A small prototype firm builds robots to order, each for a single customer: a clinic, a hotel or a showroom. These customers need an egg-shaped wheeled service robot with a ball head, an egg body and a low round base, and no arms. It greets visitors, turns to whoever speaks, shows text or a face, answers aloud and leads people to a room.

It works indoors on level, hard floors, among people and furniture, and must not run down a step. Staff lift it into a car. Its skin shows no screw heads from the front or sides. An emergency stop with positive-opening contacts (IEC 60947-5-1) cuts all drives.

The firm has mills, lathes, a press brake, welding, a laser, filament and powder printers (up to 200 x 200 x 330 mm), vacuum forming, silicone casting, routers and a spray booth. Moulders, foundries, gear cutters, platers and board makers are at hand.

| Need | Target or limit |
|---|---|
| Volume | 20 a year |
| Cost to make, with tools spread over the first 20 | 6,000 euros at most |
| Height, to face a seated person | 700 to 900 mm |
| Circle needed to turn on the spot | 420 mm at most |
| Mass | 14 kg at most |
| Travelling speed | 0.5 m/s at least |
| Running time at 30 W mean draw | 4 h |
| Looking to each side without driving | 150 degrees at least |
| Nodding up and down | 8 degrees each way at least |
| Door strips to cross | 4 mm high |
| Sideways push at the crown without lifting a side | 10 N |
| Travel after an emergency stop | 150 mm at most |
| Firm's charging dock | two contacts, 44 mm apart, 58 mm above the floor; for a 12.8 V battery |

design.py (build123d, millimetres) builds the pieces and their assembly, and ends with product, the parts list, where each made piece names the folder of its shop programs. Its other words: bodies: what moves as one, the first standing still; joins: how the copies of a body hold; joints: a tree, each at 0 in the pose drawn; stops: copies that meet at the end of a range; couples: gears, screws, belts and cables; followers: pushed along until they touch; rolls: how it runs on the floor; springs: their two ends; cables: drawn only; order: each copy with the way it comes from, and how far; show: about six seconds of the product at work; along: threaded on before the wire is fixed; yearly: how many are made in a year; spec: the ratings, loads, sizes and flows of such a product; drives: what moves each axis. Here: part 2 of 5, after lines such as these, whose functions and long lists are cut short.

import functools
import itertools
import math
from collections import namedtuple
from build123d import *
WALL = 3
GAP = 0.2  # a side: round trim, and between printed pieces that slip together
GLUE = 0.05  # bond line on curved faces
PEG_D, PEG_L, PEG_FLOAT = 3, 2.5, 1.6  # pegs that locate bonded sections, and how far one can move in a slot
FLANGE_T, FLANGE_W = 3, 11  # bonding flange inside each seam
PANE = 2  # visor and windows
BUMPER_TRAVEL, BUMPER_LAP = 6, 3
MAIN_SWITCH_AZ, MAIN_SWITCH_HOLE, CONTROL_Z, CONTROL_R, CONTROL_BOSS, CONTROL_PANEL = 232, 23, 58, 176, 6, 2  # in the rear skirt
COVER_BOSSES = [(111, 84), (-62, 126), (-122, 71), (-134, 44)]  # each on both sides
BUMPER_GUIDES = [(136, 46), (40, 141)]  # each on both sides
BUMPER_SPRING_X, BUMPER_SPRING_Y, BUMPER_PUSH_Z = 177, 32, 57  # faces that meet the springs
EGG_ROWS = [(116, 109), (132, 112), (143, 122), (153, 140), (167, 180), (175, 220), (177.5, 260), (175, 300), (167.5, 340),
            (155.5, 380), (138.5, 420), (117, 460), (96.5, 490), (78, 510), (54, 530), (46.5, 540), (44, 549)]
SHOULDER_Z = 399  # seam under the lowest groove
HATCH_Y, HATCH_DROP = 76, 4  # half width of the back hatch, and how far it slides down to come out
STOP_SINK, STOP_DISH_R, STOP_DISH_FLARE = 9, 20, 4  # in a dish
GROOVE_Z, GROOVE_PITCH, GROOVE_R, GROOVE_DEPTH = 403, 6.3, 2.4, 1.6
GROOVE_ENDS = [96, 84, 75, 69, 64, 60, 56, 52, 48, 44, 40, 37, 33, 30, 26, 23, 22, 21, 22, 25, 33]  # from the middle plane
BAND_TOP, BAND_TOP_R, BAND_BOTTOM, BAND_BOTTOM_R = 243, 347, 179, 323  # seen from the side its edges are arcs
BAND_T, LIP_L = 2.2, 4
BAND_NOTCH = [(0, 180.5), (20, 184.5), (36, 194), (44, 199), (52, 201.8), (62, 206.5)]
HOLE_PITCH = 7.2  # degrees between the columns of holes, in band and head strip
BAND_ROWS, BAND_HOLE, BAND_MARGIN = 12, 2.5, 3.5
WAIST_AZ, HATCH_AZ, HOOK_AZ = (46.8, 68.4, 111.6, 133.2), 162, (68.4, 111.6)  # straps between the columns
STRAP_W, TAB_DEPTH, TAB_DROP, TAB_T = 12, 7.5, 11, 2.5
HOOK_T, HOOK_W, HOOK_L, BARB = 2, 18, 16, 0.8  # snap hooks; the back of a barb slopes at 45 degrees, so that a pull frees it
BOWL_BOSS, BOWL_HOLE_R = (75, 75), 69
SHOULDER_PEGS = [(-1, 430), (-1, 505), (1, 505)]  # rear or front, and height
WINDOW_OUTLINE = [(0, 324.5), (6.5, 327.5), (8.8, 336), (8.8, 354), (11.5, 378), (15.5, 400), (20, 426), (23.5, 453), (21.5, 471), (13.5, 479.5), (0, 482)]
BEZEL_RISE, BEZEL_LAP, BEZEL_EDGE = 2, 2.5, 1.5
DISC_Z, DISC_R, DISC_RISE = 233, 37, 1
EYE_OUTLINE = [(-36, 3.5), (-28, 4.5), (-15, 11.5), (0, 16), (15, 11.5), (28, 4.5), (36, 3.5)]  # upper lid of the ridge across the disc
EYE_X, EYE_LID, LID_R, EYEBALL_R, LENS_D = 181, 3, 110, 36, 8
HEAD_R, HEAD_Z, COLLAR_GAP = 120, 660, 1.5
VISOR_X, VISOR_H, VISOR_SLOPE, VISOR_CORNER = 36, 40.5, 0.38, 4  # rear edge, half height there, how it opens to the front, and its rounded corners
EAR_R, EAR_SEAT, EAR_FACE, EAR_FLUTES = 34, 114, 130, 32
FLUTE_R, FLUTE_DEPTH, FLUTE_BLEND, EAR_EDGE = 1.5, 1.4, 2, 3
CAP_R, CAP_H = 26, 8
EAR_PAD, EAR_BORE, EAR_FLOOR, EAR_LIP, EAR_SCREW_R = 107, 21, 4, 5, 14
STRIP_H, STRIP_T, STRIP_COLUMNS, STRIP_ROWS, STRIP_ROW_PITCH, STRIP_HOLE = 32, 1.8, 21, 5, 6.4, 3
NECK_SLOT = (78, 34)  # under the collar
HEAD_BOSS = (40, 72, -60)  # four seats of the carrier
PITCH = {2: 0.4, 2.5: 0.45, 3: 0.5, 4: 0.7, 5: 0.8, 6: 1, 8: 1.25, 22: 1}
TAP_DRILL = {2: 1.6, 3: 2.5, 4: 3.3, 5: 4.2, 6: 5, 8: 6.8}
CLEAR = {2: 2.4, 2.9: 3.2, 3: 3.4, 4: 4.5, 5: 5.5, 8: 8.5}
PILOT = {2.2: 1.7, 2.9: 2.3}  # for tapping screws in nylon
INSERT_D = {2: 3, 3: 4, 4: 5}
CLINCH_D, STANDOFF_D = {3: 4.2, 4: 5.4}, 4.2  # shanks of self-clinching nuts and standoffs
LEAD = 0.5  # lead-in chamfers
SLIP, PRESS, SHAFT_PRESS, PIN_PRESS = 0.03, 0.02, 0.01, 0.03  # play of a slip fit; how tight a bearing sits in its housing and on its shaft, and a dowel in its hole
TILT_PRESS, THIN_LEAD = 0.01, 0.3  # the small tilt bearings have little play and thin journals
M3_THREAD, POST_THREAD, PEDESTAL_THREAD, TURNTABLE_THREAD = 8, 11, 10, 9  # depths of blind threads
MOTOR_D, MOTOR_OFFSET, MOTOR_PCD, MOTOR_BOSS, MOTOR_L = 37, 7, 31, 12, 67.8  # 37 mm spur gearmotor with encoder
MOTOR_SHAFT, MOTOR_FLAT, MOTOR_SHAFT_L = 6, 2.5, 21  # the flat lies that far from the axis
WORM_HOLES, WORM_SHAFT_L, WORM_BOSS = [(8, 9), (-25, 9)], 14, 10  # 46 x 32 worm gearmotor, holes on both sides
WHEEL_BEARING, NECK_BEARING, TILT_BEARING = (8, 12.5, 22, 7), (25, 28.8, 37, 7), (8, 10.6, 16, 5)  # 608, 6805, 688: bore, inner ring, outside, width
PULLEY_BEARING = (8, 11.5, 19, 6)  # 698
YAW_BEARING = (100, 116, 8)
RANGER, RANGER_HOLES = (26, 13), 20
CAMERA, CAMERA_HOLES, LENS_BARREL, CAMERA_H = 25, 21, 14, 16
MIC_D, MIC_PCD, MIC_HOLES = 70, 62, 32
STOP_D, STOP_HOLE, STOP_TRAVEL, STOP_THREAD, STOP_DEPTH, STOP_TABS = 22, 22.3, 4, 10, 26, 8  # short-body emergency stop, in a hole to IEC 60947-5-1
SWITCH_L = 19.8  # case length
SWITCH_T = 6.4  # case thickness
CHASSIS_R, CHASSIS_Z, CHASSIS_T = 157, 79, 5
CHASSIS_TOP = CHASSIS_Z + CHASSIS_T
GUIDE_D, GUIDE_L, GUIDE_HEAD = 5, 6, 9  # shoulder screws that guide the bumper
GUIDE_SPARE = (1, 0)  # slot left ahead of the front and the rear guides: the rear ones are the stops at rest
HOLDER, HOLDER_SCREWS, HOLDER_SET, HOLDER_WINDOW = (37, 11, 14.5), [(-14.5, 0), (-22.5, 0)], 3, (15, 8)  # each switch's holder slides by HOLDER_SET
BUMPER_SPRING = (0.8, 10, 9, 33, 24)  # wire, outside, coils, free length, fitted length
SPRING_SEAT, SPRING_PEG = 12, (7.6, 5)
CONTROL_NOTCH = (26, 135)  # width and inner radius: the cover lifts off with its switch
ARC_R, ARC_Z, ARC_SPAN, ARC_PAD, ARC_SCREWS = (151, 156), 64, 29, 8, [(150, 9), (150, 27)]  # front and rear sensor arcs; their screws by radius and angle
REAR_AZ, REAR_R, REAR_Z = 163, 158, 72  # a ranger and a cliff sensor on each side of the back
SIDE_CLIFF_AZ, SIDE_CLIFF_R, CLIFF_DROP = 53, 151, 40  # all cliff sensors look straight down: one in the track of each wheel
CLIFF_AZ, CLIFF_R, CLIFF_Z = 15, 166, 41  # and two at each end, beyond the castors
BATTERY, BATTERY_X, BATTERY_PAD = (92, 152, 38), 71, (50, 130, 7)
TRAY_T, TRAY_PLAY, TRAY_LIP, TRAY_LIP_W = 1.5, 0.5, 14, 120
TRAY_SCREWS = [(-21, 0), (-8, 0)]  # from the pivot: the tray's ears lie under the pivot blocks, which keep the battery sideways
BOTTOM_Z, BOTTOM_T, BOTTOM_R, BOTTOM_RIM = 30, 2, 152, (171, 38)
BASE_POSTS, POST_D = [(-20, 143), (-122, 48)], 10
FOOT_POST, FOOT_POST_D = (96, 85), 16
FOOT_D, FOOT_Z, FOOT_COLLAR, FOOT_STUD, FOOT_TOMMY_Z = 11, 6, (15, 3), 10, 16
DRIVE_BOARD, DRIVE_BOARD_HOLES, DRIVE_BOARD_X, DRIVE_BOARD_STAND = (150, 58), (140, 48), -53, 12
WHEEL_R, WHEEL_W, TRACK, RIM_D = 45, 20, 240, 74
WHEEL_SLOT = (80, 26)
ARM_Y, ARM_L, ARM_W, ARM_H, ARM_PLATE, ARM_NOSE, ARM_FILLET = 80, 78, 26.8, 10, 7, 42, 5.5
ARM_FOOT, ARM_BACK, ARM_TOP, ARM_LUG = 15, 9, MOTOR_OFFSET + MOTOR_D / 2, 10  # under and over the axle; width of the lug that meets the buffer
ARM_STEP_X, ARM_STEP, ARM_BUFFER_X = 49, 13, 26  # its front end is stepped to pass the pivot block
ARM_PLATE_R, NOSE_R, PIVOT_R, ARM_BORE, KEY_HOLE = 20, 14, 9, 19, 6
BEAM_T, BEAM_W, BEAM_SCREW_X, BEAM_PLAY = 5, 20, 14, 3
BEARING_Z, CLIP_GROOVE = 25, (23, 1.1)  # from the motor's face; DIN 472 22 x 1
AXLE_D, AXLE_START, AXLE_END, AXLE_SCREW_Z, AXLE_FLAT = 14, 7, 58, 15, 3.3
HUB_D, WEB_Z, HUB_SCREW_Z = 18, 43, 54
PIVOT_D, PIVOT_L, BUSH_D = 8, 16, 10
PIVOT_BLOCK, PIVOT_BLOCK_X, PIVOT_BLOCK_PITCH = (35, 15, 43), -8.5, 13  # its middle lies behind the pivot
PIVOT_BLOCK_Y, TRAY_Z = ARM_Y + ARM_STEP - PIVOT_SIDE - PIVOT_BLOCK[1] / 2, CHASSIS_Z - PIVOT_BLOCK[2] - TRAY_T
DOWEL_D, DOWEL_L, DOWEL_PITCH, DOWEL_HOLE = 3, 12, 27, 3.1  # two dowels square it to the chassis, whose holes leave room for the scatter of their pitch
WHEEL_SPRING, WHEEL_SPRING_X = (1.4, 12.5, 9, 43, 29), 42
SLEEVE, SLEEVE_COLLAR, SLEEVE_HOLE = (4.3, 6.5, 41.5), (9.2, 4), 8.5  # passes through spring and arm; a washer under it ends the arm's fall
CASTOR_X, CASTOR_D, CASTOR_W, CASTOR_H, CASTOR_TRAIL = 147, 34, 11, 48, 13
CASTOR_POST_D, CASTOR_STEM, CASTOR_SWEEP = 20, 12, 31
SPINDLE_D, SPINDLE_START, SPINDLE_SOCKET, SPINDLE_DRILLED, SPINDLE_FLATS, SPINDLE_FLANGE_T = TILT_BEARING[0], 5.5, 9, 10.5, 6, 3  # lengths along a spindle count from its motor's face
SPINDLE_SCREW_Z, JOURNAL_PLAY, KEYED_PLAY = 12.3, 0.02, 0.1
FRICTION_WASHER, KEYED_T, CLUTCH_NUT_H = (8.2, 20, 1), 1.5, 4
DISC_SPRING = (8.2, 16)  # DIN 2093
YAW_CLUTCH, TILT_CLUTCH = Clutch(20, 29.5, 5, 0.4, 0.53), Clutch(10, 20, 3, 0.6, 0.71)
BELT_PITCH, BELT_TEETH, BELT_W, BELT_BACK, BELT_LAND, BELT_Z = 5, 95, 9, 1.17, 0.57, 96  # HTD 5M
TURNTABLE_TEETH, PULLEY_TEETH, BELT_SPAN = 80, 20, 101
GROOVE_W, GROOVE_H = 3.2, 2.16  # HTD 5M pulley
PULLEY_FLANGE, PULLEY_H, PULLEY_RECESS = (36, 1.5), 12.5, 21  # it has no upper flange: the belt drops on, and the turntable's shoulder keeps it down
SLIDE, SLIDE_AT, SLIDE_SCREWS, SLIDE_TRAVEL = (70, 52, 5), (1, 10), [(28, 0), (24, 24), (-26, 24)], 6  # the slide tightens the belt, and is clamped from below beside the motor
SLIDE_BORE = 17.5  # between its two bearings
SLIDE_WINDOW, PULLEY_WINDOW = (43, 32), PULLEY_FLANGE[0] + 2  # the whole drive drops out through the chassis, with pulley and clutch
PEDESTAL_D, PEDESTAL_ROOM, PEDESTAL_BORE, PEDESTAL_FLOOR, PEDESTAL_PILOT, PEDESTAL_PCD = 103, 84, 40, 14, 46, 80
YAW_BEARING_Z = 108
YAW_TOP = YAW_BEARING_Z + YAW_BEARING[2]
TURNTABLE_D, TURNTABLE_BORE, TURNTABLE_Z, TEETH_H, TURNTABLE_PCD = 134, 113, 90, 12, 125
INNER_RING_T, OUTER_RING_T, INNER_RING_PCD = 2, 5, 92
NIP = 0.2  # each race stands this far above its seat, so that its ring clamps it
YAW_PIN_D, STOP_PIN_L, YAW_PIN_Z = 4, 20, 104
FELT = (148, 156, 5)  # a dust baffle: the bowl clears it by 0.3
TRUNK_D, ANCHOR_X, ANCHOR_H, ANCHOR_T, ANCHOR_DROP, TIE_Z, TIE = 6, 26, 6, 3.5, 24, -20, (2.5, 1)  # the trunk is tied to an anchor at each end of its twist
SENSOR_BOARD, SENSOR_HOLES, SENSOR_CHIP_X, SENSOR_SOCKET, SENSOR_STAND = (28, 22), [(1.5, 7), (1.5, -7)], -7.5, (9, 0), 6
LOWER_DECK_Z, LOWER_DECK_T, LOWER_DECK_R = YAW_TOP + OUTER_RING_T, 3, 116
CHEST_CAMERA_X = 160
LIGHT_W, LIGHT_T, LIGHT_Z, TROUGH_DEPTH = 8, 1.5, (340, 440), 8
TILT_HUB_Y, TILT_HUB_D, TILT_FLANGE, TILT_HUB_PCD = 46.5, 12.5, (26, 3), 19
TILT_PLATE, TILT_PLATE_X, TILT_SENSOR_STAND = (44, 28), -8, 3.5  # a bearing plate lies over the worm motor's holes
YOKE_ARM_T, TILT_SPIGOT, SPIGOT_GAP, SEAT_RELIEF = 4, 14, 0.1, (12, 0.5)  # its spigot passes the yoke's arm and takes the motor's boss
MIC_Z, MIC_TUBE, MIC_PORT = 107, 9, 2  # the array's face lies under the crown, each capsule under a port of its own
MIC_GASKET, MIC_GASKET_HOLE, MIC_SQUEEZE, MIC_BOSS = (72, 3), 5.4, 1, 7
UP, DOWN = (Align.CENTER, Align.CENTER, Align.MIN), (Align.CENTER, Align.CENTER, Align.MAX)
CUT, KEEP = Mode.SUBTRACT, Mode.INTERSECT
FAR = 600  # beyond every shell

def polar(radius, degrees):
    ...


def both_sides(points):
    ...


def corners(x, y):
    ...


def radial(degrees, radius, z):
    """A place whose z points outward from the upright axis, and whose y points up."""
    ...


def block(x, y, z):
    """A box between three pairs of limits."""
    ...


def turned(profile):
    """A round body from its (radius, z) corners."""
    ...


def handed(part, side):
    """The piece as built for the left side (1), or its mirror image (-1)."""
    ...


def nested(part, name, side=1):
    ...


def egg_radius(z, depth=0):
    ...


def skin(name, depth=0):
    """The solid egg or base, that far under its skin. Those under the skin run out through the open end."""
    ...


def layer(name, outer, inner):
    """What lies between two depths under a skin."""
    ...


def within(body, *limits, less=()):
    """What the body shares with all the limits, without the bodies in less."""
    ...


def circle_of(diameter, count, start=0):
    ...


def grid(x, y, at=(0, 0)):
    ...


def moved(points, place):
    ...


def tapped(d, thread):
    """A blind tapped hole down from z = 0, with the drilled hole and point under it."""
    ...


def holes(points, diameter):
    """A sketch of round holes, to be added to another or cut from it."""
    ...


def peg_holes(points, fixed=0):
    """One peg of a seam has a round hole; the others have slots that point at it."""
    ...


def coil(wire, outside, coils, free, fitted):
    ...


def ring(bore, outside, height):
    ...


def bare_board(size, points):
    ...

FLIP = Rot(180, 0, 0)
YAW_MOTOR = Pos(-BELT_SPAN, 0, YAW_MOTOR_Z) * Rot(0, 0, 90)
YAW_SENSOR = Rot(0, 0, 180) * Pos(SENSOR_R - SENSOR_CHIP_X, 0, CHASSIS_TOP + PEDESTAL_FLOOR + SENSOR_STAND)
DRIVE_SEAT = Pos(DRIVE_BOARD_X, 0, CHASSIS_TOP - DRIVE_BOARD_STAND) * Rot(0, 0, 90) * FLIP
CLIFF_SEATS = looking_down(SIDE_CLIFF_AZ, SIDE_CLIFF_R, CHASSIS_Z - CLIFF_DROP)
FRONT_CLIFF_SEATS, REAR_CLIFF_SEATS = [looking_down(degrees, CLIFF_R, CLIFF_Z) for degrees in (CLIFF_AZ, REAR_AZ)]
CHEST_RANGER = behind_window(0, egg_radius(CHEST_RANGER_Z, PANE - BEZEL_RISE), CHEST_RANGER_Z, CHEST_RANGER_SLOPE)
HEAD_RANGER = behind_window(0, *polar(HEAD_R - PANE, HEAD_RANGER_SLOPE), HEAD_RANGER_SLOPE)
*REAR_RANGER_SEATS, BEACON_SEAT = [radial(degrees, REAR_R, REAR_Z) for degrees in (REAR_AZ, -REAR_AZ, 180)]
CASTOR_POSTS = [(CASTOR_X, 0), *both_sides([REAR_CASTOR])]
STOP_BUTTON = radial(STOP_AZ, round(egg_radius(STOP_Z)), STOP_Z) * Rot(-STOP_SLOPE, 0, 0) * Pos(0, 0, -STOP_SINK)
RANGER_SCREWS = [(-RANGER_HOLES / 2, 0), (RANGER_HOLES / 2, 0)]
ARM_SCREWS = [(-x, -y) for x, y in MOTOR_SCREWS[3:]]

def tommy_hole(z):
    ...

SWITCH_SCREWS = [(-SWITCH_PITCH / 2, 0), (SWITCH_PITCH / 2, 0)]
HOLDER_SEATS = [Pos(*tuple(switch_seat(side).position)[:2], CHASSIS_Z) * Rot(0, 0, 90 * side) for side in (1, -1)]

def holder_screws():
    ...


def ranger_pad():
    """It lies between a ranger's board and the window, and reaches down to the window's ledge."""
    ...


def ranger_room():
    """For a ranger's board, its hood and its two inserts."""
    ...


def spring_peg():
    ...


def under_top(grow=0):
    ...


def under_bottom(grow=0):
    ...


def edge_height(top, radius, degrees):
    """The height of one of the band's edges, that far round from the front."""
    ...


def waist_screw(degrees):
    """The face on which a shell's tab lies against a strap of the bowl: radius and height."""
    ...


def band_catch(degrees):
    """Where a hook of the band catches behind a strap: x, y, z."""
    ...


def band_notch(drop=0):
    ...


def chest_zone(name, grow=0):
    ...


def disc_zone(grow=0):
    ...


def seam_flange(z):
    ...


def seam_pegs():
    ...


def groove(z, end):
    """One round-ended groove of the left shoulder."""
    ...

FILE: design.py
@functools.cache
def shoulder():
    with BuildPart() as shell:
        add(within(layer("egg", 0, WALL), block((-FAR, FAR), (0, FAR), (SHOULDER_Z, FAR))))
        add([groove(GROOVE_Z + k * GROOVE_PITCH, end) for k, end in enumerate(GROOVE_ENDS)], mode=CUT)
        add(seam_flange((SHOULDER_Z, SHOULDER_Z + FLANGE_T)))
        add(within(layer("egg", WALL - 0.5, FLANGE_W), block((-FAR, FAR), (0, FLANGE_T), (SHOULDER_Z + 8, 530))))
        add(chest_zone("bezel", -BEZEL_LAP), mode=CUT)
        with Locations((0, 0, HEAD_Z)):
            Sphere(HEAD_R + COLLAR_GAP, rotation=(0, 90, 180), mode=CUT)
        with Locations(*seam_pegs()):
            Cylinder(PEG_D / 2, PEG_L, align=DOWN)
    return shell.part


def half_with_pegs(half, places, side):
    """A left half has pegs on the middle plane, a right half their holes."""
    with BuildPart() as shell:
        add(handed(half, side))
        with BuildSketch(Plane.XZ):
            add(holes(places, PEG_D) if side > 0 else peg_holes(places, fixed=1))
        extrude(amount=PEG_L if side > 0 else FLANGE_T, mode=Mode.ADD if side > 0 else CUT)
    return shell.part


def make_left_shoulder(side=1):
    return half_with_pegs(shoulder(), [(way * egg_radius(z, 7), z) for way, z in SHOULDER_PEGS], side)


def make_right_shoulder():
    def cone(grow):
        return turned([(0, -grow), (STOP_DISH_R + grow / 2, -grow), (STOP_DISH_R + 2 * STOP_DISH_FLARE + grow, 2 * STOP_SINK), (0, 2 * STOP_SINK)])

    with BuildPart() as shell:
        add(make_left_shoulder(-1))
        add(within(STOP_BUTTON * cone(WALL), skin("egg", 2), block((-FAR, 0), (-FAR, -1), (0, FAR))))  # dish of the emergency stop
        with Locations(STOP_BUTTON):
            add(cone(0), mode=CUT)
            Cylinder(STOP_HOLE / 2, WALL, align=DOWN, mode=CUT)
    return shell.part


@functools.cache
def bowl():
    left = block((-FAR, FAR), (0, FAR), (0, FAR))
    rooms = {degrees: 0 for degrees in WAIST_AZ} | {HATCH_AZ: HATCH_DROP + 1}  # under each tab
    with BuildPart() as straps:  # up behind the band, to the tabs of flank and hatch
        for degrees, room in rooms.items():
            radius, z = waist_screw(degrees)
            low = edge_height(BAND_BOTTOM, BAND_BOTTOM_R, degrees) - 10
            with Locations(radial(degrees, 100, low)):
                Box(STRAP_W, z - STRAP_W / 2 - room - low, 100, align=(Align.CENTER, Align.MIN, Align.MIN))
        add(skin("egg", TAB_DEPTH + 1.5), mode=CUT)
        for degrees in HOOK_AZ:
            x, y, z = band_catch(degrees)
            add(block((x - 5, x + 5), (y, FAR), (z - HOOK_W / 2 - WALL, z + HOOK_W / 2 + WALL)))
        add(skin("egg", BAND_T + 2 * GAP), mode=KEEP)
    with BuildPart() as shell:
        add(within(layer("egg", 0, WALL), left, under_bottom()))
        add(within(layer("egg", BAND_T + GAP, BAND_T + GAP + WALL), left, under_bottom(LIP_L), less=[under_bottom(-7)]))
        add(straps.part)
        for degrees, room in rooms.items():
            seat = radial(degrees, *waist_screw(degrees))
            with BuildPart(mode=Mode.PRIVATE) as boss:
                with Locations(seat * Pos(0, -5 - room / 2, 0)):
                    Box(STRAP_W - 1, STRAP_W + 10 + room, 7, align=DOWN)
            add(within(boss.part, skin("egg", BAND_T + 3 * GAP)))
            with Locations(seat):
                Cylinder(INSERT_D[3] / 2, 8, align=DOWN, mode=CUT)
        for degrees in HOOK_AZ:
            x, y, z = band_catch(degrees)
            add(block((x - 2, x + 2), (y - 1, FAR), (z - HOOK_W / 2 - GAP, z + HOOK_W / 2 + GAP)), mode=CUT)
        add(within(layer("egg", WALL - 0.3, FLANGE_W - 1), block((-FAR, FAR), (0, FLANGE_T), (0, 131))))
        Cylinder(BOWL_HOLE_R, FAR, mode=CUT)
        with Locations(*[(way * BOWL_BOSS[0], BOWL_BOSS[1], LOWER_DECK_Z) for way in (1, -1)]):
            Cylinder(5.5, LOWER_DECK_Z - EGG_ROWS[0][1] - 1, align=DOWN)
            Cylinder(INSERT_D[4] / 2, 9, align=DOWN, mode=CUT)
    return shell.part


def make_left_bowl(side=1):
    return nested(half_with_pegs(bowl(), [(way * 100, EGG_ROWS[0][1] + 6.5) for way in (1, -1)], side), "bowl", side)


def make_right_bowl():
    return make_left_bowl(-1)


def band_holes():
    for column in range(round(180 / HOLE_PITCH) + 1):
        degrees = column * HOLE_PITCH
        low = edge_height(BAND_BOTTOM, BAND_BOTTOM_R, degrees) + BAND_MARGIN
        high = edge_height(BAND_TOP, BAND_TOP_R, degrees) - BAND_MARGIN
        for row in range(BAND_ROWS):
            z = low + (high - low) * row / (BAND_ROWS - 1)
            x, y = polar(egg_radius(z), degrees)
            if x < 0 or math.hypot(y, z - DISC_Z) > DISC_Z - BAND_NOTCH[0][1] + 2 * BAND_HOLE:
                yield radial(degrees, egg_radius(z), z)


def barb(thick, length):
    """A hook's corners, across and along it from the edge that it catches behind."""
    return [(-0.1, length), (-0.1, 0.1), (BARB, -BARB), (BARB, -BARB - 0.5), (-0.4, -4), (-0.1 - thick, -4), (-0.1 - thick, length)]


@functools.cache
def band():
    with BuildPart() as half:
        add(within(layer("egg", 0, BAND_T), block((-FAR, FAR), (GLUE, FAR), (0, FAR)), under_top(-GAP), less=[under_bottom(GAP), band_notch(GAP)]))
        with Locations(*band_holes()):
            Cylinder(BAND_HOLE / 2, 10, mode=CUT)
        with BuildPart(mode=Mode.PRIVATE) as hooks:
            for degrees in HOOK_AZ:
                x, y, z = band_catch(degrees)
                way = math.copysign(1, x)
                with BuildSketch(Plane.XY.offset(z)):
                    Polygon(*[(x + way * (2 + u), y + v) for u, v in barb(HOOK_T, HOOK_L + 7)], align=None)
                extrude(amount=HOOK_W / 2, both=True)
        add(within(hooks.part, skin("egg", 1.5)))
    return half.part


def make_left_band():
    return nested(band(), "band")


def make_right_band():
    return nested(handed(band(), -1), "band", -1)


def make_chest_bezel():
    trough = block((0, FAR), (-FAR, FAR), (WINDOW_OUTLINE[0][1] - 6, FAR))
    with BuildPart() as bezel:
        add(within(layer("egg", -BEZEL_RISE, -GLUE), chest_zone("bezel")))
        fillet(bezel.faces().sort_by(Axis.X)[-1].edges(), BEZEL_EDGE)
        add(within(skin("egg", -1), chest_zone("bezel", -BEZEL_LAP - GAP), less=[within(skin("egg", WALL + 1), less=[trough]), skin("egg", TROUGH_DEPTH + 2)]))  # spigot and light trough
        for zone, depth in ((chest_zone("window", GAP), PANE - BEZEL_RISE + GLUE), (chest_zone("window", -1.5), TROUGH_DEPTH), (disc_zone(GAP), WALL - DISC_RISE + GLUE)):
            add(within(zone, less=[skin("egg", depth)]), mode=CUT)
        add(disc_zone(-3), mode=CUT)
        with Locations(radial(0, 100, LIGHT_Z[0] - 5)):  # for the light's lead
            Cylinder(2.5, 100, align=UP, mode=CUT)
        x, y = RANGER[0] / 2 + WALL, RANGER[1] / 2 + WALL
        add(within(CHEST_RANGER * block((-x, x), (-y, y), (-TROUGH_DEPTH, TROUGH_DEPTH)), layer("egg", PANE - BEZEL_RISE + GAP, TROUGH_DEPTH + 1)))  # boss of the ranger
        add(CHEST_RANGER * ranger_room(), mode=CUT)
    return bezel.part


def make_light_strip():
    return within(layer("egg", TROUGH_DEPTH - LIGHT_T, TROUGH_DEPTH - GLUE), block((0, FAR), (-LIGHT_W / 2, LIGHT_W / 2), LIGHT_Z))


def make_chest_window():
    return within(layer("egg", -BEZEL_RISE, PANE - BEZEL_RISE), chest_zone("window"))


def eye(inset):
    lid = [(y * (1 - inset / 12), z - inset) for y, z in EYE_OUTLINE]
    with BuildPart() as ridge:
        with BuildSketch(Plane.YZ.offset(170)):
            with BuildLine():
                for way in (1, -1):
                    Spline(*[(y, DISC_Z + way * z) for y, z in lid])
                for y, z in (lid[0], lid[-1]):
                    Line((y, DISC_Z + z), (y, DISC_Z - z))
            make_face()
        extrude(amount=30)
    return ridge.part


def make_chest_disc():
    def dome(x, radius):
        with BuildPart() as ball:
            with Locations((x - radius, 0, DISC_Z)):
                Sphere(radius)
        return ball.part

    with BuildPart() as disc:
        add(within(layer("egg", -DISC_RISE, WALL - DISC_RISE), disc_zone()))
        add(within(eye(0), dome(EYE_X, LID_R), less=[skin("egg")]))  # the lids
        add(within(eye(EYE_LID), less=[dome(EYE_X - 1, EYEBALL_R), skin("egg", -DISC_RISE - 0.5)]), mode=CUT)  # the ball between them
        with Locations(radial(0, CHEST_CAMERA_X, DISC_Z)):  # posts for the camera and the hole that it looks through
            for y, z in corners(CAMERA_HOLES / 2, CAMERA_HOLES / 2):
                with Locations((y, z)):
                    Cylinder(2.6, round(egg_radius(DISC_Z + z, 1) - CHEST_CAMERA_X, 1), align=UP)
                    Cylinder(PILOT[2.2] / 2, 8, align=UP, mode=CUT)
            Cylinder(LENS_D / 2, 50, align=UP, mode=CUT)
            Cylinder(LENS_BARREL / 2 + 0.5, CAMERA_H + 0.5, align=UP, mode=CUT)
    return disc.part


# ================================================================ head shells
def ball(outer, inner=0):
    with BuildPart() as shell:
        Sphere(outer, rotation=(90, 0, 0))
        if inner:
            Sphere(inner, rotation=(90, 0, 0), mode=CUT)
    return shell.part


def visor_zone(grow=0):
    x, front = VISOR_X - grow, HEAD_R + 10
    half = lambda at: VISOR_H + VISOR_SLOPE * (at - VISOR_X) + grow * math.hypot(1, VISOR_SLOPE)
    with BuildPart() as zone:
        with BuildSketch(Plane.XZ) as side:
            Polygon((x, -half(x)), (front, -half(front)), (front, half(front)), (x, half(x)), align=None)
            fillet(side.vertices().group_by(Axis.X)[0], max(VISOR_CORNER + grow, 1))
        extrude(amount=front, both=True)
    return zone.part


def strip_zone(grow=0):
    with BuildPart() as zone:
        add(block((-FAR, -10), (-FAR, FAR), (-STRIP_H / 2 - grow, STRIP_H / 2 + grow)))
        Cylinder(EAR_R + 2 * GAP - 2 * min(grow, 1), 2 * FAR, rotation=(90, 0, 0), mode=CUT)
    return zone.part


def strip_columns():
    return [180 + (k - STRIP_COLUMNS // 2) * HOLE_PITCH for k in range(STRIP_COLUMNS)]


def ear_screws():
    return [polar(EAR_SCREW_R, degrees) for degrees in (45, 135, 225, 315)]


@functools.cache
def head_shell():
    with BuildPart() as shell:
        add(ball(HEAD_R, HEAD_R - WALL))
        add(within(ball(HEAD_R - 1, HEAD_R - WALL - PANE), visor_zone(4)))
        add(within(ball(HEAD_R - 1.2, HEAD_R - WALL - 1.5), strip_zone(4)))
        with Locations(*[radial(side, EAR_PAD, 0) for side in (90, -90)]):
            Cylinder(EAR_R + 1.2, EAR_SEAT - EAR_PAD + 0.3, align=UP)
        with Locations(*[radial(side, EAR_SEAT, 0) for side in (90, -90)]):
            Cylinder(EAR_R + GAP, 10, align=UP, mode=CUT)
            with Locations(*ear_screws()):
                Cylinder(INSERT_D[3] / 2, 20, mode=CUT)
            Cylinder(6 + GAP, 20, mode=CUT)  # for the ear's pilot
        add(within(visor_zone(GAP), less=[ball(HEAD_R - PANE - GLUE)]), mode=CUT)
        add(visor_zone(-4), mode=CUT)
        add(within(strip_zone(GAP), less=[ball(HEAD_R - STRIP_T - GLUE)]), mode=CUT)
        with Locations(*[radial(degrees, HEAD_R, 0) for degrees in strip_columns()]):  # the display's warm air leaves through these slots
            Box(STRIP_HOLE + 0.2, STRIP_H - 2.6, 12, mode=CUT)
    return shell.part


def capsules():
    return [(0, 0), *circle_of(MIC_PCD, 8, 22.5)]


def make_upper_head():
    ports = [(*at, MIC_Z + MIC_GASKET[1] - MIC_SQUEEZE) for at in capsules()]
    screws = [(*at, MIC_Z) for at in grid(MIC_HOLES, MIC_HOLES)]
    with BuildPart() as crown:  # tubes and bosses of the microphone array
        for places, diameter in ((ports, MIC_TUBE), (screws, MIC_BOSS)):
            with Locations(*places):
                Cylinder(diameter / 2, 20, align=UP)
        add(ball(HEAD_R - 1.5), mode=KEEP)
    with BuildPart() as half:
        add(within(head_shell(), block((-FAR, FAR), (-FAR, FAR), (0, FAR))))  # ears, strip and visor hide the seam; with the ears off it slides back from under the visor
        add(crown.part)
        with Locations(*ports):
            Cylinder(MIC_PORT / 2, 20, align=UP, mode=CUT)
        with Locations(*screws):
            Cylinder(PILOT[2.9] / 2, 8.6, align=UP, mode=CUT)
    return nested(half.part, "upper head")


def make_microphone_gasket():
    with BuildPart() as gasket:
        with BuildSketch():
            Circle(MIC_GASKET[0] / 2)
            add(holes(capsules(), MIC_GASKET_HOLE) + holes(grid(MIC_HOLES, MIC_HOLES), MIC_BOSS + 2 * GAP), mode=CUT)
        extrude(amount=MIC_GASKET[1])
    return gasket.part


def make_lower_head():
    x, y, z = HEAD_BOSS
    with BuildPart() as bosses:
        with Locations(*[(*at, z) for at in corners(x, y)]):
            Cylinder(5, 50, align=DOWN)
            Cylinder(INSERT_D[3] / 2, 8, align=DOWN, mode=CUT)
        add(ball(HEAD_R - 1.5), mode=KEEP)
    with BuildPart() as half:
        add(within(head_shell(), block((-FAR, FAR), (-FAR, FAR), (-FAR, 0))))
        add(bosses.part)
        add(within(HEAD_RANGER * ranger_pad(), ball(HEAD_R - PANE - GAP)))
        add(HEAD_RANGER * ranger_room(), mode=CUT)
        with BuildSketch(Plane.XY.offset(-HEAD_R - 1)):
            SlotOverall(*NECK_SLOT)
        extrude(amount=20, mode=CUT)
    return nested(half.part, "lower head")


def make_visor():
    return within(ball(HEAD_R, HEAD_R - PANE), visor_zone())


def make_head_strip():
    with BuildPart() as strip:
        add(within(ball(HEAD_R + 0.3, HEAD_R - STRIP_T), strip_zone()))
        with Locations(*[radial(degrees, HEAD_R, 0) for degrees in strip_columns()]):
            with GridLocations(0, STRIP_ROW_PITCH, 1, STRIP_ROWS):
                Cylinder(STRIP_HOLE / 2, 10, mode=CUT)
    return strip.part


def make_ear_ring():
    high = EAR_FACE - EAR_SEAT
    with BuildPart() as ring:
        Cylinder(EAR_R + 0.1, high, align=UP)
        fillet(ring.edges().sort_by(Axis.Z)[-1], EAR_EDGE)
        with BuildSketch() as ribs:
            Circle(EAR_R)
            with PolarLocations(EAR_R + FLUTE_R - FLUTE_DEPTH, EAR_FLUTES):
                Circle(FLUTE_R, mode=CUT)
            fillet(ribs.vertices(), FLUTE_BLEND)
        extrude(amount=high, mode=KEEP)
        add(turned([(0, EAR_FLOOR), (EAR_BORE + 1.5, EAR_FLOOR), (EAR_BORE + 1.5, high - EAR_LIP), (EAR_BORE, high - EAR_LIP), (EAR_BORE, high - 0.6), (EAR_BORE + 0.6, high), (0, high)]), mode=CUT)
        add(turned([(0, -4), (5.4, -4), (6, -3.4), (6, 0), (0, 0)]))
        with Locations(*ear_screws()):
            Cylinder(CLEAR[3] / 2, 2 * high, mode=CUT)
    return ring.part


def make_ear_cap():
    with BuildPart() as cap:
        Cylinder(CAP_R, CAP_H, align=UP)
        fillet(cap.edges().sort_by(Axis.Z)[-1], 3)
        Cylinder(CAP_R - WALL, CAP_H - 2, align=UP, mode=CUT)
        for degrees in range(0, 360, 90):  # snap hooks
            with BuildSketch(Plane.XZ.rotated((0, 0, degrees))):
                Polygon(*[(EAR_BORE + u, v - EAR_LIP) for u, v in barb(1, EAR_LIP + CAP_H - 1)], align=None)
            revolve(axis=Axis.Z, revolution_arc=16)
    return cap.part


# ================================================================ chassis
def pivot_block_holes(pitch):
    return both_sides([(ARM_L + PIVOT_BLOCK_X + way * pitch / 2, PIVOT_BLOCK_Y) for way in (1, -1)])


def arc_screws(end):
    """Those of the front arc (1) or of the rear one (-1)."""
    return [(end * x, y) for x, y in both_sides([polar(*screw) for screw in ARC_SCREWS])]


def cliff_posts():
    return [point for seat in CLIFF_SEATS for point in moved(RANGER_SCREWS, seat)]


SLEEVES, ARM_BUFFERS = [both_sides([(x, ARM_Y + ARM_W / 2)]) for x in (WHEEL_SPRING_X, ARM_BUFFER_X)]
BEAM_SCREWS = corners(BEAM_SCREW_X, ARM_Y + ARM_W / 2)
TRAY_HOLES = both_sides(moved(TRAY_SCREWS, Pos(ARM_L, PIVOT_BLOCK_Y)))

def chassis_blank():
    with BuildSketch() as blank:
        Circle(CHASSIS_R)
        Circle(PEDESTAL_PILOT / 2 + 0.1, mode=CUT)
        with Locations(*both_sides([(0, TRACK / 2)])):
            RectangleRounded(*WHEEL_SLOT, 4, mode=CUT)
        with Locations(Rot(0, 0, MAIN_SWITCH_AZ) * Pos(CONTROL_NOTCH[1] + 20, 0)):
            RectangleRounded(40, CONTROL_NOTCH[0], 4, mode=CUT)
        for (x, y), spare in zip(BUMPER_GUIDES, GUIDE_SPARE):
            with Locations(*both_sides([(x + (spare - BUMPER_TRAVEL) / 2, y)])):
                RectangleRounded(GUIDE_D + BUMPER_TRAVEL + spare + 0.1, GUIDE_D + 1, 1.5, mode=CUT)
        with Locations(*[tuple(seat.position)[:2] for seat in HOLDER_SEATS]):  # for the heads of the switches' screws
            RectangleRounded(*HOLDER_WINDOW, 2.5, rotation=90, mode=CUT)
        with Locations((SLIDE_TRAVEL / 4 - BELT_SPAN, 0)):
            SlotCenterToCenter(SLIDE_TRAVEL / 2, PULLEY_WINDOW, mode=CUT)
        with Locations(*moved([(TILT_PLATE_X, 0)], YAW_MOTOR)):
            RectangleRounded(*SLIDE_WINDOW, 3, rotation=90, mode=CUT)
        add(holes(CASTOR_POSTS, CLEAR[8]), mode=CUT)
        add(holes([*circle_of(PEDESTAL_PCD, 6), *both_sides([FOOT_POST])], CLEAR[5]), mode=CUT)
        add(holes([*pivot_block_holes(PIVOT_BLOCK_PITCH), *both_sides(BASE_POSTS + COVER_BOSSES)], CLEAR[4]), mode=CUT)
        add(holes(SLEEVES + moved(SLIDE_SCREWS, YAW_MOTOR), CLINCH_D[4]), mode=CUT)
        add(holes(moved(grid(*DRIVE_BOARD_HOLES), DRIVE_SEAT), STANDOFF_D), mode=CUT)
    return blank.sketch


def make_chassis():
    with BuildPart() as chassis:
        with BuildSketch():
            add(chassis_blank())
            add(holes(arc_screws(1) + arc_screws(-1) + cliff_posts(), CLEAR[3]), mode=CUT)
            add(holes(pivot_block_holes(DOWEL_PITCH), DOWEL_HOLE), mode=CUT)  # reamed
            add(holes(holder_screws(), 3), mode=CUT)  # M3
        extrude(amount=CHASSIS_T)
    return chassis.part


def make_switch_holder():
    """It hangs under z = 0 and carries a bumper switch on its shelf."""
    long, wide, high = HOLDER
    end = SWITCH_L / 2 + GAP
    with BuildPart() as holder:
        add(block((end - long, end), (-wide / 2, wide / 2), (-high, 0)))
        fillet(holder.edges().filter_by(Axis.Z), 2)
        Box(2 * end, wide, SWITCH_T + GAP, align=DOWN, mode=CUT)
        with BuildSketch():
            add(holes(SWITCH_SCREWS, PILOT[2.2]))
            with Locations(*HOLDER_SCREWS):
                SlotCenterToCenter(HOLDER_SET, CLEAR[3], rotation=90)
        extrude(amount=-high, mode=CUT)
    return holder.part


def tray_ears():
    with BuildSketch() as ears:
        with Locations((ARM_L + PIVOT_BLOCK_X - BATTERY_X, 0)):
            RectangleRounded(PIVOT_BLOCK[0], 2 * PIVOT_BLOCK_Y + PIVOT_BLOCK[1], 3)
        add(holes(moved(TRAY_HOLES, Pos(-BATTERY_X, 0)), CLEAR[4]), mode=CUT)
    return ears.sketch


def make_battery_tray():
    """The floor's underside lies on z = 0, about the battery's middle."""
    t, x = TRAY_T, BATTERY[0] / 2 + TRAY_PLAY
    with BuildPart() as tray:
        extrude(tray_ears(), amount=t)
        with BuildSketch(Plane.XZ) as lips:
            half = [(x + t, 0), (x + t, TRAY_LIP), (x, TRAY_LIP), (x, t)]
            Polygon(*half, *[(-u, v) for u, v in half[::-1]], align=None)
            bend = lambda at: [v for v in lips.vertices() if math.dist((abs(v.X), v.Y), at) < 0.01]
            fillet(bend(half[0]), 2 * t)
            fillet(bend(half[3]), t)
        extrude(amount=TRAY_LIP_W / 2, both=True)
    return tray.part


def make_battery_pad():
    with BuildPart() as pad:
        with BuildSketch():
            RectangleRounded(*BATTERY_PAD[:2], 5)
        extrude(amount=BATTERY_PAD[2])
    return pad.part


def sensor_arc(end, cliff_az, seats):
    """An arc under the chassis' front (1) or rear (-1), with two legs for cliff sensors and a pad at each seat."""
    (inner, outer), toe, instep = ARC_R, CLIFF_R - RANGER[1] / 2, CLIFF_Z + ARC_PAD
    with BuildPart() as arc:
        with BuildSketch(Plane.XZ.rotated((0, 0, 90 - 90 * end - ARC_SPAN))):
            Polygon((inner, ARC_Z), (outer, ARC_Z), (outer, CHASSIS_Z), (inner, CHASSIS_Z), align=None)
        revolve(axis=Axis.Z, revolution_arc=2 * ARC_SPAN)
        for side in (1, -1):
            with BuildSketch(Plane.XZ.rotated((0, 0, side * cliff_az))):
                Polygon((inner + 0.5, CLIFF_Z + 1), (toe, CLIFF_Z + 1), (toe, instep), (outer - 0.5, instep), (outer - 0.5, ARC_Z + 1), (inner + 0.5, ARC_Z + 1), align=None)
            extrude(amount=10, both=True)
        with Locations(*[(x, y, CHASSIS_Z) for x, y in arc_screws(end)]):
            Cylinder(5, CHASSIS_Z - ARC_Z, align=DOWN)
            Cylinder(PILOT[2.9] / 2, 10, align=DOWN, mode=CUT)
        with Locations(*seats):
            Box(RANGER[0] + 2, RANGER[1] + 1, ARC_PAD, align=DOWN)
            with Locations((0, -4.5)):  # for the plug and its lead
                Box(11, 15, 2 * ARC_PAD, mode=CUT)
            with Locations(*RANGER_SCREWS):
                Cylinder(PILOT[2.9] / 2, 20, mode=CUT)
    return arc.part


def make_sensor_arc():
    spring_x, half = BUMPER_SPRING_X - BUMPER_SPRING[4], SPRING_SEAT / 2
    with BuildPart() as arc:
        add(sensor_arc(1, CLIFF_AZ, FRONT_CLIFF_SEATS))
        for y in (BUMPER_SPRING_Y, -BUMPER_SPRING_Y):
            add(block((spring_x - ARC_PAD, spring_x), (y - half, y + half), (BUMPER_PUSH_Z - half, ARC_Z + 4)))
            with Locations(Pos(spring_x, y, BUMPER_PUSH_Z) * Rot(0, 90, 0)):
                add(spring_peg())
        with BuildSketch(Plane.XY.offset(ARC_Z)):  # a collar leads it round the castor's post
            with Locations((CASTOR_X, 0)):
                Circle(CASTOR_POST_D / 2 + 5)
            Circle(ARC_R[1], mode=KEEP)
        extrude(amount=CHASSIS_Z - ARC_Z)
        with Locations((CASTOR_X, 0, CHASSIS_Z)):
            Cylinder(CASTOR_POST_D / 2 + LEAD, 30, align=DOWN, mode=CUT)
            Box(CASTOR_POST_D, 0.75 * CASTOR_POST_D, 30, align=(Align.MIN, Align.CENTER, Align.MAX), mode=CUT)
    return arc.part


def make_rear_arc():
    return sensor_arc(-1, REAR_AZ, [*REAR_RANGER_SEATS, BEACON_SEAT, *REAR_CLIFF_SEATS])


def bottom_profile():
    """(radius, height) along the bottom cover's upper face."""
    return [(0, BOTTOM_Z + BOTTOM_T), (BOTTOM_R, BOTTOM_Z + BOTTOM_T), (BOTTOM_RIM[0], BOTTOM_RIM[1] + BOTTOM_T)]


def bottom_openings():
    with BuildSketch() as openings:
        with Locations(*both_sides([(0, TRACK / 2)])):
            RectangleRounded(WHEEL_SLOT[0] + 14, WHEEL_SLOT[1], 4)
        add(beam_outline(BEAM_PLAY))
        with Locations(*both_sides([(0, ARM_Y + ARM_W)])):  # a falling arm and its wheel's hub dip into these
            Rectangle(2 * (ARM_PLATE_R + BEAM_PLAY), ARM_W)
            RectangleRounded(HUB_D, 2 * (AXLE_END - ARM_W + 2), 4)
        add(holes(both_sides([polar(SIDE_CLIFF_R, SIDE_CLIFF_AZ)]), 12))
        add(holes(both_sides([FOOT_POST]), FOOT_D + 0.6))
        add(holes(both_sides(BASE_POSTS), CLEAR[4]))
    return openings.sketch


def bottom_notches():
    """In the rim, for the castors and the cliff sensors at each end."""
    with BuildSketch() as castors:
        with Locations(*[Pos(x, y) * Rot(0, 0, math.degrees(math.atan2(y, x))) * Pos(10, 0) for x, y in CASTOR_POSTS]):
            SlotCenterToCenter(20, 2 * CASTOR_SWEEP)
    with BuildSketch() as sensors:
        with Locations(*[Rot(0, 0, side * degrees) * Pos(CLIFF_R + 6, 0) for side in (1, -1) for degrees in (CLIFF_AZ, REAR_AZ)]):
            RectangleRounded(30, RANGER[0] + 5, 4)
    return [*castors.faces(), *sensors.faces()]


def make_bottom_cover():
    with BuildPart() as cover:
        add(turned([*bottom_profile(), *[(r, z - BOTTOM_T) for r, z in bottom_profile()[::-1]]]))
        for opening in [bottom_openings(), *bottom_notches()]:
            extrude(opening, amount=CHASSIS_Z, mode=CUT)
    return cover.part


BASE_POST_L, CASTOR_POST_L, FOOT_L = CHASSIS_Z - BOTTOM_Z - BOTTOM_T, CHASSIS_Z - CASTOR_H, BOTTOM_Z + BOTTOM_T - FOOT_Z


def tapped_post(diameter, lower, upper):
    with BuildPart() as post:
        Cylinder(diameter / 2, BASE_POST_L, align=UP)
        chamfer(post.edges().filter_by(GeomType.CIRCLE), LEAD)
        for end, size in ((FLIP, lower), (Pos(0, 0, BASE_POST_L), upper)):
            with Locations(end):
                add(tapped(size, POST_THREAD), mode=CUT)
    return post.part


def make_base_post():
    return tapped_post(POST_D, 4, 4)


def make_foot_post():
    return tapped_post(FOOT_POST_D, 6, 5)


def stud(d, length, z):
    """(radius, z) of a threaded stud that rises from z, with its relief and chamfer."""
    core = d / 2 - 0.65 * PITCH[d]
    return [(core, z), (core, z + 1.5), (d / 2, z + 1.5), (d / 2, z + length - LEAD), (d / 2 - LEAD, z + length), (0, z + length)]


def make_anti_tip_foot():
    """Its collar carries the bottom cover; it seats through the cover on its post."""
    radius, collar, seat = FOOT_D / 2, FOOT_COLLAR[0] / 2, FOOT_L - BOTTOM_T
    with BuildPart() as foot:
        add(turned([(0, 0), (radius, 0), (radius, seat - FOOT_COLLAR[1]), (collar, seat - FOOT_COLLAR[1]), (collar, seat), (radius, seat), (radius, FOOT_L), *stud(6, FOOT_STUD, FOOT_L)]))
        fillet(foot.faces().sort_by(Axis.Z)[0].edges(), 2)
        add(tommy_hole(FOOT_TOMMY_Z), mode=CUT)
    return foot.part


def make_castor_post():
    with BuildPart() as post:
        Cylinder(CASTOR_POST_D / 2, CASTOR_POST_L, align=UP)
        chamfer(post.edges().filter_by(GeomType.CIRCLE), LEAD)
        Cylinder(TAP_DRILL[8] / 2, CASTOR_POST_L, align=UP, mode=CUT)
        with Locations(FLIP, Pos(0, 0, CASTOR_POST_L)):
            Cylinder(4, CASTOR_STEM + 2, align=DOWN, mode=CUT)  # M8
    return post.part


CONTACT_D, CONTACT_H, CONTACT_STUD = 10, 3.5, 9


def make_charging_contact():
    """The stud points to +z."""
    with BuildPart() as contact:
        add(turned([(0, -CONTACT_H), (CONTACT_D / 2, -CONTACT_H), (CONTACT_D / 2, 0), *stud(4, CONTACT_STUD, 0)]))
        fillet(contact.faces().sort_by(Axis.Z)[0].edges(), 1.5)
    return contact.part


def make_bumper_spring():
    return coil(*BUMPER_SPRING)


def make_drive_board():
    return bare_board(DRIVE_BOARD, grid(*DRIVE_BOARD_HOLES))


# ================================================================ wheel modules: z runs outward from the motor's face, y is up
def arm_outline(side, plate=False):
    """Foot, bar, eye and lug; with plate, also the wall that the motor is screwed to."""
    half, bar, lug = ARM_PLATE_R, ARM_H / 2, ARM_PLATE_R + ARM_LUG
    back = [(-half, ARM_TOP)] if plate else [(half, ARM_TOP), (half, ARM_BACK), (-half, ARM_BACK)]
    rim = [(-half, -ARM_FOOT), (half, -ARM_FOOT), (half, -bar), (ARM_L, -bar), (ARM_L, bar), (lug, bar), (lug, ARM_TOP), *back]
    with BuildSketch() as outline:
        Polygon(*[(-side * x, y) for x, y in rim[::-side]], align=None)
        Circle(NOSE_R)
        with Locations((-side * ARM_L, 0)):
            Circle(PIVOT_R)
        fillet([v for v in outline.vertices() if side * v.X < half - 1 and round(v.Y, 2) in (-bar, bar, ARM_BACK)], ARM_FILLET)
        if plate:
            fillet(outline.vertices().sort_by_distance((side * half, ARM_TOP))[0], ARM_TOP - ARM_BACK)
    return outline.sketch


def make_left_wheel_arm(side=1):
    outside, clip = WHEEL_BEARING[2] - PRESS, BEARING_Z + 2 * WHEEL_BEARING[3]
    with BuildPart() as arm:
        extrude(arm_outline(side, plate=True), amount=ARM_PLATE)
        extrude(arm_outline(side), amount=ARM_W)
        Cylinder(NOSE_R, ARM_NOSE, align=UP)
        add(block((-side * ARM_STEP_X, -side * FAR), (-FAR, FAR), (0, ARM_STEP)), mode=CUT)
        add(turned([(0, 0), (MOTOR_BOSS / 2 + 0.05, 0), (MOTOR_BOSS / 2 + 0.05, AXLE_START - 1), (ARM_BORE / 2, AXLE_START - 1), (ARM_BORE / 2, BEARING_Z),
                    (outside / 2, BEARING_Z), (outside / 2, clip), (CLIP_GROOVE[0] / 2, clip), (CLIP_GROOVE[0] / 2, clip + CLIP_GROOVE[1]), (outside / 2, clip + CLIP_GROOVE[1]),
                    (outside / 2, ARM_NOSE - LEAD), (outside / 2 + LEAD, ARM_NOSE), (0, ARM_NOSE)]), mode=CUT)
        with Locations((-side * ARM_L, 0)):
            add(turned([(0, 0), (BUSH_D / 2, 0), (BUSH_D / 2, ARM_W - LEAD), (BUSH_D / 2 + LEAD, ARM_W), (0, ARM_W)]), mode=CUT)
        with Locations(*ARM_SCREWS):
            Cylinder(CLEAR[3] / 2, ARM_PLATE, align=UP, mode=CUT)
        with Locations(Pos(-side * WHEEL_SPRING_X, 0, ARM_W / 2) * Rot(90, 0, 0)):
            Cylinder(SLEEVE_HOLE / 2, ARM_H, mode=CUT)
        with Locations(Pos(0, 0, AXLE_SCREW_Z) * Rot(90, 0, 0)):  # the key reaches the axle's set screw from below
            Cylinder(KEY_HOLE / 2, ARM_FOOT, align=UP, mode=CUT)
        with Locations(Pos(0, -ARM_FOOT, ARM_W / 2) * Rot(90, 0, 0)), GridLocations(2 * BEAM_SCREW_X, 0, 2, 1):
            add(tapped(4, POST_THREAD), mode=CUT)
    return arm.part


def make_right_wheel_arm():
    return make_left_wheel_arm(-1)


def beam_outline(grow=0):
    with BuildSketch() as outline:
        Rectangle(BEAM_W + 2 * grow, 2 * ARM_Y + ARM_W)
        with GridLocations(0, 2 * ARM_Y + ARM_W, 1, 2):
            Rectangle(2 * (ARM_PLATE_R + grow), ARM_W + 2 * grow)
        fillet(outline.vertices(), 4)
    return outline.sketch


def make_cross_beam():
    """It lies across the base, under the feet of both arms."""
    with BuildPart() as beam:
        with BuildSketch():
            add(beam_outline())
            add(holes(BEAM_SCREWS, CLEAR[4]), mode=CUT)
        extrude(amount=BEAM_T)
    return beam.part


def make_pivot_block():
    """The pivot lies along y through the origin."""
    top = CHASSIS_Z - WHEEL_R
    with BuildPart() as pivot:
        with Locations((PIVOT_BLOCK_X, 0, top)):
            Box(*PIVOT_BLOCK, align=DOWN)
            with GridLocations(PIVOT_BLOCK_PITCH, 0, 2, 1):
                add(tapped(4, POST_THREAD), mode=CUT)
            with GridLocations(DOWEL_PITCH, 0, 2, 1):
                Cylinder((DOWEL_D - PIN_PRESS) / 2, DOWEL_L - CHASSIS_T + 1, align=DOWN, mode=CUT)
        Cylinder(3, PIVOT_BLOCK[1], rotation=(90, 0, 0), mode=CUT)  # M6
        with Locations(*[Pos(x, y, top - PIVOT_BLOCK[2]) * FLIP for x, y in TRAY_SCREWS]):
            add(tapped(4, POST_THREAD), mode=CUT)
    return pivot.part


def side_hole(z, d, radius):
    """A tapped hole for a set screw, from the axis out to -y."""
    with BuildPart() as hole:
        with Locations(Pos(0, 0, z) * Rot(90, 0, 0)):
            Cylinder(d / 2, radius + 1, align=UP)
    return hole.part


AXLE_SOCKET, AXLE_FLAT_L, AXLE_SHOULDER = MOTOR_SHAFT_L + 1, 9, 12


def make_axle():
    shaft = (WHEEL_BEARING[0] - 0.01) / 2
    with BuildPart() as axle:
        add(turned([(0, AXLE_SOCKET + 0.3 * MOTOR_SHAFT), (MOTOR_SHAFT / 2, AXLE_SOCKET), (MOTOR_SHAFT / 2, AXLE_START + LEAD), (MOTOR_SHAFT / 2 + LEAD, AXLE_START),
                    (AXLE_D / 2, AXLE_START), (AXLE_D / 2, BEARING_Z - 1), (AXLE_SHOULDER / 2, BEARING_Z), (shaft, BEARING_Z), (shaft, AXLE_END - LEAD), (shaft - LEAD, AXLE_END), (0, AXLE_END)]))
        add(side_hole(AXLE_SCREW_Z, 4, AXLE_D / 2), mode=CUT)
        add(block((-5, 5), (-AXLE_FLAT, -5), (AXLE_END - AXLE_FLAT_L, AXLE_END)), mode=CUT)
    return axle.part


RIM_Z, RIM_T, HUB_START = TRACK / 2 - WHEEL_W / 2 - ARM_Y, 3, BEARING_Z + 2 * WHEEL_BEARING[3]


def make_wheel_rim():
    bore, rim, web = WHEEL_BEARING[0] / 2, RIM_D / 2, RIM_Z + WHEEL_W
    with BuildPart() as wheel:
        add(turned([(bore, WEB_Z + LEAD), (bore + LEAD, WEB_Z), (rim - RIM_T, WEB_Z), (rim - RIM_T, RIM_Z), (rim - LEAD, RIM_Z), (rim, RIM_Z + LEAD), (rim, web - LEAD), (rim - LEAD, web),
                    (HUB_D / 2, web), (HUB_D / 2, AXLE_END - LEAD), (HUB_D / 2 - LEAD, AXLE_END), (bore, AXLE_END)]))
        add(side_hole(HUB_SCREW_Z, 4, HUB_D / 2), mode=CUT)
    return wheel.part


def make_drop_sleeve():
    """It hangs under z = 0, where its collar centres the spring."""
    bore, shank, collar = SLEEVE[0] / 2, SLEEVE[1] / 2, SLEEVE_COLLAR[0] / 2
    return turned([(bore, 0), (collar, 0), (collar, LEAD - SLEEVE_COLLAR[1]), (collar - LEAD, -SLEEVE_COLLAR[1]), (shank, -SLEEVE_COLLAR[1]), (shank, -SLEEVE[2]), (bore, -SLEEVE[2])])


def make_wheel_spring():
    return coil(*WHEEL_SPRING)


# ================================================================ slip clutches
def clutch_stack(clutch):
    """Where each part starts along its spindle."""
    names = ("first washer", "driven", "second washer", "keyed washer", "spring", "nut", "end")
    heights = (clutch.flange, FRICTION_WASHER[2], clutch.driven, FRICTION_WASHER[2], KEYED_T, clutch.fitted, CLUTCH_NUT_H + 1.5 - clutch.fitted)
    return dict(zip(names, itertools.accumulate(heights)))


def shaft_socket():
    """For a worm motor's shaft, whose flat faces -y."""
    with BuildSketch() as socket:
        Circle((MOTOR_SHAFT + SLIP) / 2)
        with Locations((0, -MOTOR_FLAT - SLIP / 2)):
            Rectangle(MOTOR_SHAFT, 1, align=(Align.CENTER, Align.MAX), mode=CUT)
    return socket.sketch


def clutch_spindle(clutch):
    stack, journal, body, flange = clutch_stack(clutch), (SPINDLE_D - JOURNAL_PLAY) / 2, TILT_HUB_D / 2, FRICTION_WASHER[1] / 2
    relief, back, floor = stack["second washer"] - 1, clutch.flange - SPINDLE_FLANGE_T, SPINDLE_START + SPINDLE_DRILLED
    with BuildPart() as spindle:
        add(turned([(0, floor + 0.6 * MOTOR_FLAT), (MOTOR_FLAT, floor), (MOTOR_FLAT, SPINDLE_START + MOTOR_SHAFT / 2 + THIN_LEAD - MOTOR_FLAT), (MOTOR_SHAFT / 2 + THIN_LEAD, SPINDLE_START),
                    (journal - THIN_LEAD, SPINDLE_START), (journal, SPINDLE_START + THIN_LEAD), (journal, clutch.shoulder), (TILT_BEARING[1] / 2 - 0.15, clutch.shoulder),
                    (body, clutch.shoulder + THIN_LEAD), (body, back), (flange, back), (flange, clutch.flange), (journal, clutch.flange), (journal, relief),
                    *stud(SPINDLE_D, stack["end"] - relief, relief)]))
        with BuildSketch(Plane.XY.offset(SPINDLE_START)):
            add(shaft_socket())
        extrude(amount=SPINDLE_SOCKET, mode=CUT)
        with Locations((0, 0, stack["second washer"])), GridLocations(0, SPINDLE_FLATS + 2, 1, 2):  # flats for the keyed washer
            Box(SPINDLE_D, 2, stack["end"], align=UP, mode=CUT)
        add(side_hole(SPINDLE_SCREW_Z, 3, body), mode=CUT)  # the socket carries the torque; a set screw takes up its play
    return spindle.part


def make_keyed_washer():
    """It turns with its spindle, so that slipping cannot undo the nut."""
    with BuildPart() as washer:
        with BuildSketch():
            Circle(FRICTION_WASHER[1] / 2)
            with BuildSketch(mode=CUT):
                Circle(FRICTION_WASHER[0] / 2)
                Rectangle(FRICTION_WASHER[1], SPINDLE_FLATS + KEYED_PLAY, mode=KEEP)
        extrude(amount=KEYED_T)
    return washer.part


def make_disc_spring(clutch):
    bore, outside = DISC_SPRING[0] / 2, DISC_SPRING[1] / 2
    return turned([(outside, 0), (outside, clutch.disc), (bore, clutch.fitted), (bore, clutch.fitted - clutch.disc)])


# ================================================================ body yaw
def pitch_radius(teeth):
    return teeth * BELT_PITCH / (2 * math.pi)


def belt_grooves(teeth):
    with BuildSketch() as grooves:
        with PolarLocations(pitch_radius(teeth) - BELT_LAND - GROOVE_H + GROOVE_W, teeth):
            SlotOverall(2 * GROOVE_W, GROOVE_W)
    return grooves.sketch


YAW_PIN = (INNER_RING_PCD / 2, 0)


def make_pedestal():
    """It stands on z = 0."""
    seat, top, bore, room = YAW_BEARING_Z - CHASSIS_TOP, YAW_TOP - NIP - CHASSIS_TOP, PEDESTAL_BORE / 2, PEDESTAL_ROOM / 2
    inside, pilot = (YAW_BEARING[0] - SLIP) / 2, PEDESTAL_PILOT / 2
    with BuildPart() as pedestal:
        add(turned([(bore, -2), (pilot - LEAD, -2), (pilot, LEAD - 2), (pilot, 0), (PEDESTAL_D / 2, 0), (PEDESTAL_D / 2, seat), (inside, seat), (inside, top - LEAD), (inside - LEAD, top),
                    (room, top), (room, PEDESTAL_FLOOR), (bore + LEAD, PEDESTAL_FLOOR), (bore, PEDESTAL_FLOOR - LEAD)]))
        with Locations(*[Pos(*at) * FLIP for at in circle_of(PEDESTAL_PCD, 6)]):
            add(tapped(5, PEDESTAL_THREAD), mode=CUT)
        with Locations(*[(*at, top) for at in circle_of(INNER_RING_PCD, 6, 30)]):
            add(tapped(3, M3_THREAD), mode=CUT)
        with Locations(*[(*at, PEDESTAL_FLOOR) for at in [*moved(SENSOR_HOLES, YAW_SENSOR), (ANCHOR_X, 0)]]):
            add(tapped(3, M3_THREAD), mode=CUT)
        with Locations((*YAW_PIN, top)):
            Cylinder((YAW_PIN_D - PIN_PRESS) / 2, YAW_TOP - YAW_PIN_Z + 1, align=DOWN, mode=CUT)
    return pedestal.part


def make_turntable():
    """Its teeth start at z = 0."""
    seat, top, bore, outside = YAW_BEARING_Z - TURNTABLE_Z, YAW_TOP - NIP - TURNTABLE_Z, TURNTABLE_BORE / 2, (YAW_BEARING[1] + SLIP) / 2
    tips = pitch_radius(TURNTABLE_TEETH) - BELT_LAND
    with BuildPart() as table:
        add(turned([(bore, 0), (tips, 0), (tips, TEETH_H), (TURNTABLE_D / 2, TEETH_H), (TURNTABLE_D / 2, top), (outside + LEAD, top), (outside, top - LEAD), (outside, seat), (bore, seat)]))
        extrude(belt_grooves(TURNTABLE_TEETH), amount=TEETH_H, mode=CUT)
        with Locations(*[(*at, top) for at in circle_of(TURNTABLE_PCD, 6)]):
            add(tapped(4, TURNTABLE_THREAD), mode=CUT)
    return table.part


SEAT_Z = TILT_CLUTCH.shoulder - TILT_BEARING[3]  # of the bearing next to a worm motor, from the motor's face
UPPER_SEAT_Z = YAW_CLUTCH.shoulder - PULLEY_BEARING[3]


def motor_pad():
    """It covers a worm motor's four holes."""
    with BuildSketch() as pad:
        with Locations((TILT_PLATE_X, 0)):
            RectangleRounded(*TILT_PLATE, 4)
    return pad.sketch


def motor_bore():
    """(radius, z) from a worm motor's face: the pilot for its boss and, in line with it, the seat of the first bearing."""
    pilot, relief, seat, mouth = (WORM_BOSS + SLIP) / 2, SEAT_RELIEF[0] / 2, (TILT_BEARING[2] - TILT_PRESS) / 2, SEAT_Z + TILT_BEARING[3]
    return [(0, 0), (pilot, 0), (pilot, SEAT_Z - SEAT_RELIEF[1]), (relief, SEAT_Z - SEAT_RELIEF[1]), (relief, SEAT_Z), (seat, SEAT_Z), (seat, mouth - THIN_LEAD), (seat + THIN_LEAD, mouth)]


def slide_plate():
    with BuildSketch() as outline:
        with Locations(SLIDE_AT):
            RectangleRounded(*SLIDE[:2], 4)
        with Locations(*SLIDE_SCREWS):
            SlotOverall(CLEAR[4] + SLIDE_TRAVEL, CLEAR[4], rotation=90, mode=CUT)
    return outline.sketch


def make_yaw_slide():
    """It stands on the motor's face. One bore holds the motor's boss and both bearings of the spindle."""
    top, seat, between = YAW_CLUTCH.shoulder, (PULLEY_BEARING[2] - TILT_PRESS) / 2, SLIDE_BORE / 2
    with BuildPart() as slide:
        extrude(motor_pad(), amount=top)
        with BuildSketch(Plane.XY.offset(top)):
            add(slide_plate())
        extrude(amount=-SLIDE[2])
        add(turned([*motor_bore(), (between, SEAT_Z + TILT_BEARING[3]), (between, UPPER_SEAT_Z), (seat, UPPER_SEAT_Z), (seat, top - THIN_LEAD), (seat + THIN_LEAD, top),
                    (0, top)]), mode=CUT)
        extrude(holes(both_sides(WORM_HOLES), CLEAR[3]), amount=top, mode=CUT)
        with Locations(radial(0, 0, SPINDLE_SCREW_Z)):  # for the spindle's set screw
            Cylinder(CLEAR[3] / 2, TILT_PLATE[0], align=UP, mode=CUT)
    return slide.part


def make_yaw_spindle():
    return clutch_spindle(YAW_CLUTCH)


def make_yaw_pulley():
    """Its flange lies on z = 0; the clutch lies in its recess."""
    tips, bore, recess = pitch_radius(PULLEY_TEETH) - BELT_LAND, SPINDLE_D / 2, PULLEY_RECESS / 2
    flange, thick = PULLEY_FLANGE[0] / 2, PULLEY_FLANGE[1]
    with BuildPart() as pulley:
        add(turned([(bore, LEAD), (bore + LEAD, 0), (flange, 0), (flange, thick), (tips, thick), (tips, PULLEY_H - LEAD), (tips - LEAD, PULLEY_H), (recess, PULLEY_H),
                    (recess, YAW_CLUTCH.driven), (bore, YAW_CLUTCH.driven)]))
        with BuildSketch(Plane.XY.offset(thick)):
            add(belt_grooves(PULLEY_TEETH))
        extrude(amount=PULLEY_H, mode=CUT)
    return pulley.part


def make_inner_clamp_ring():
    with BuildPart() as clamp:
        add(ring(PEDESTAL_ROOM, PEDESTAL_D, INNER_RING_T))
        extrude(holes(circle_of(INNER_RING_PCD, 6, 30), CLEAR[3]) + holes([YAW_PIN], YAW_PIN_D + 0.6), amount=INNER_RING_T, mode=CUT)
    return clamp.part


def make_outer_clamp_ring():
    with BuildPart() as clamp:
        add(ring(TURNTABLE_BORE, TURNTABLE_D + 3, OUTER_RING_T))
        extrude(holes(circle_of(TURNTABLE_PCD, 6), CLEAR[4]), amount=OUTER_RING_T, mode=CUT)
    return clamp.part


def make_felt_ring():
    return ring(*FELT)
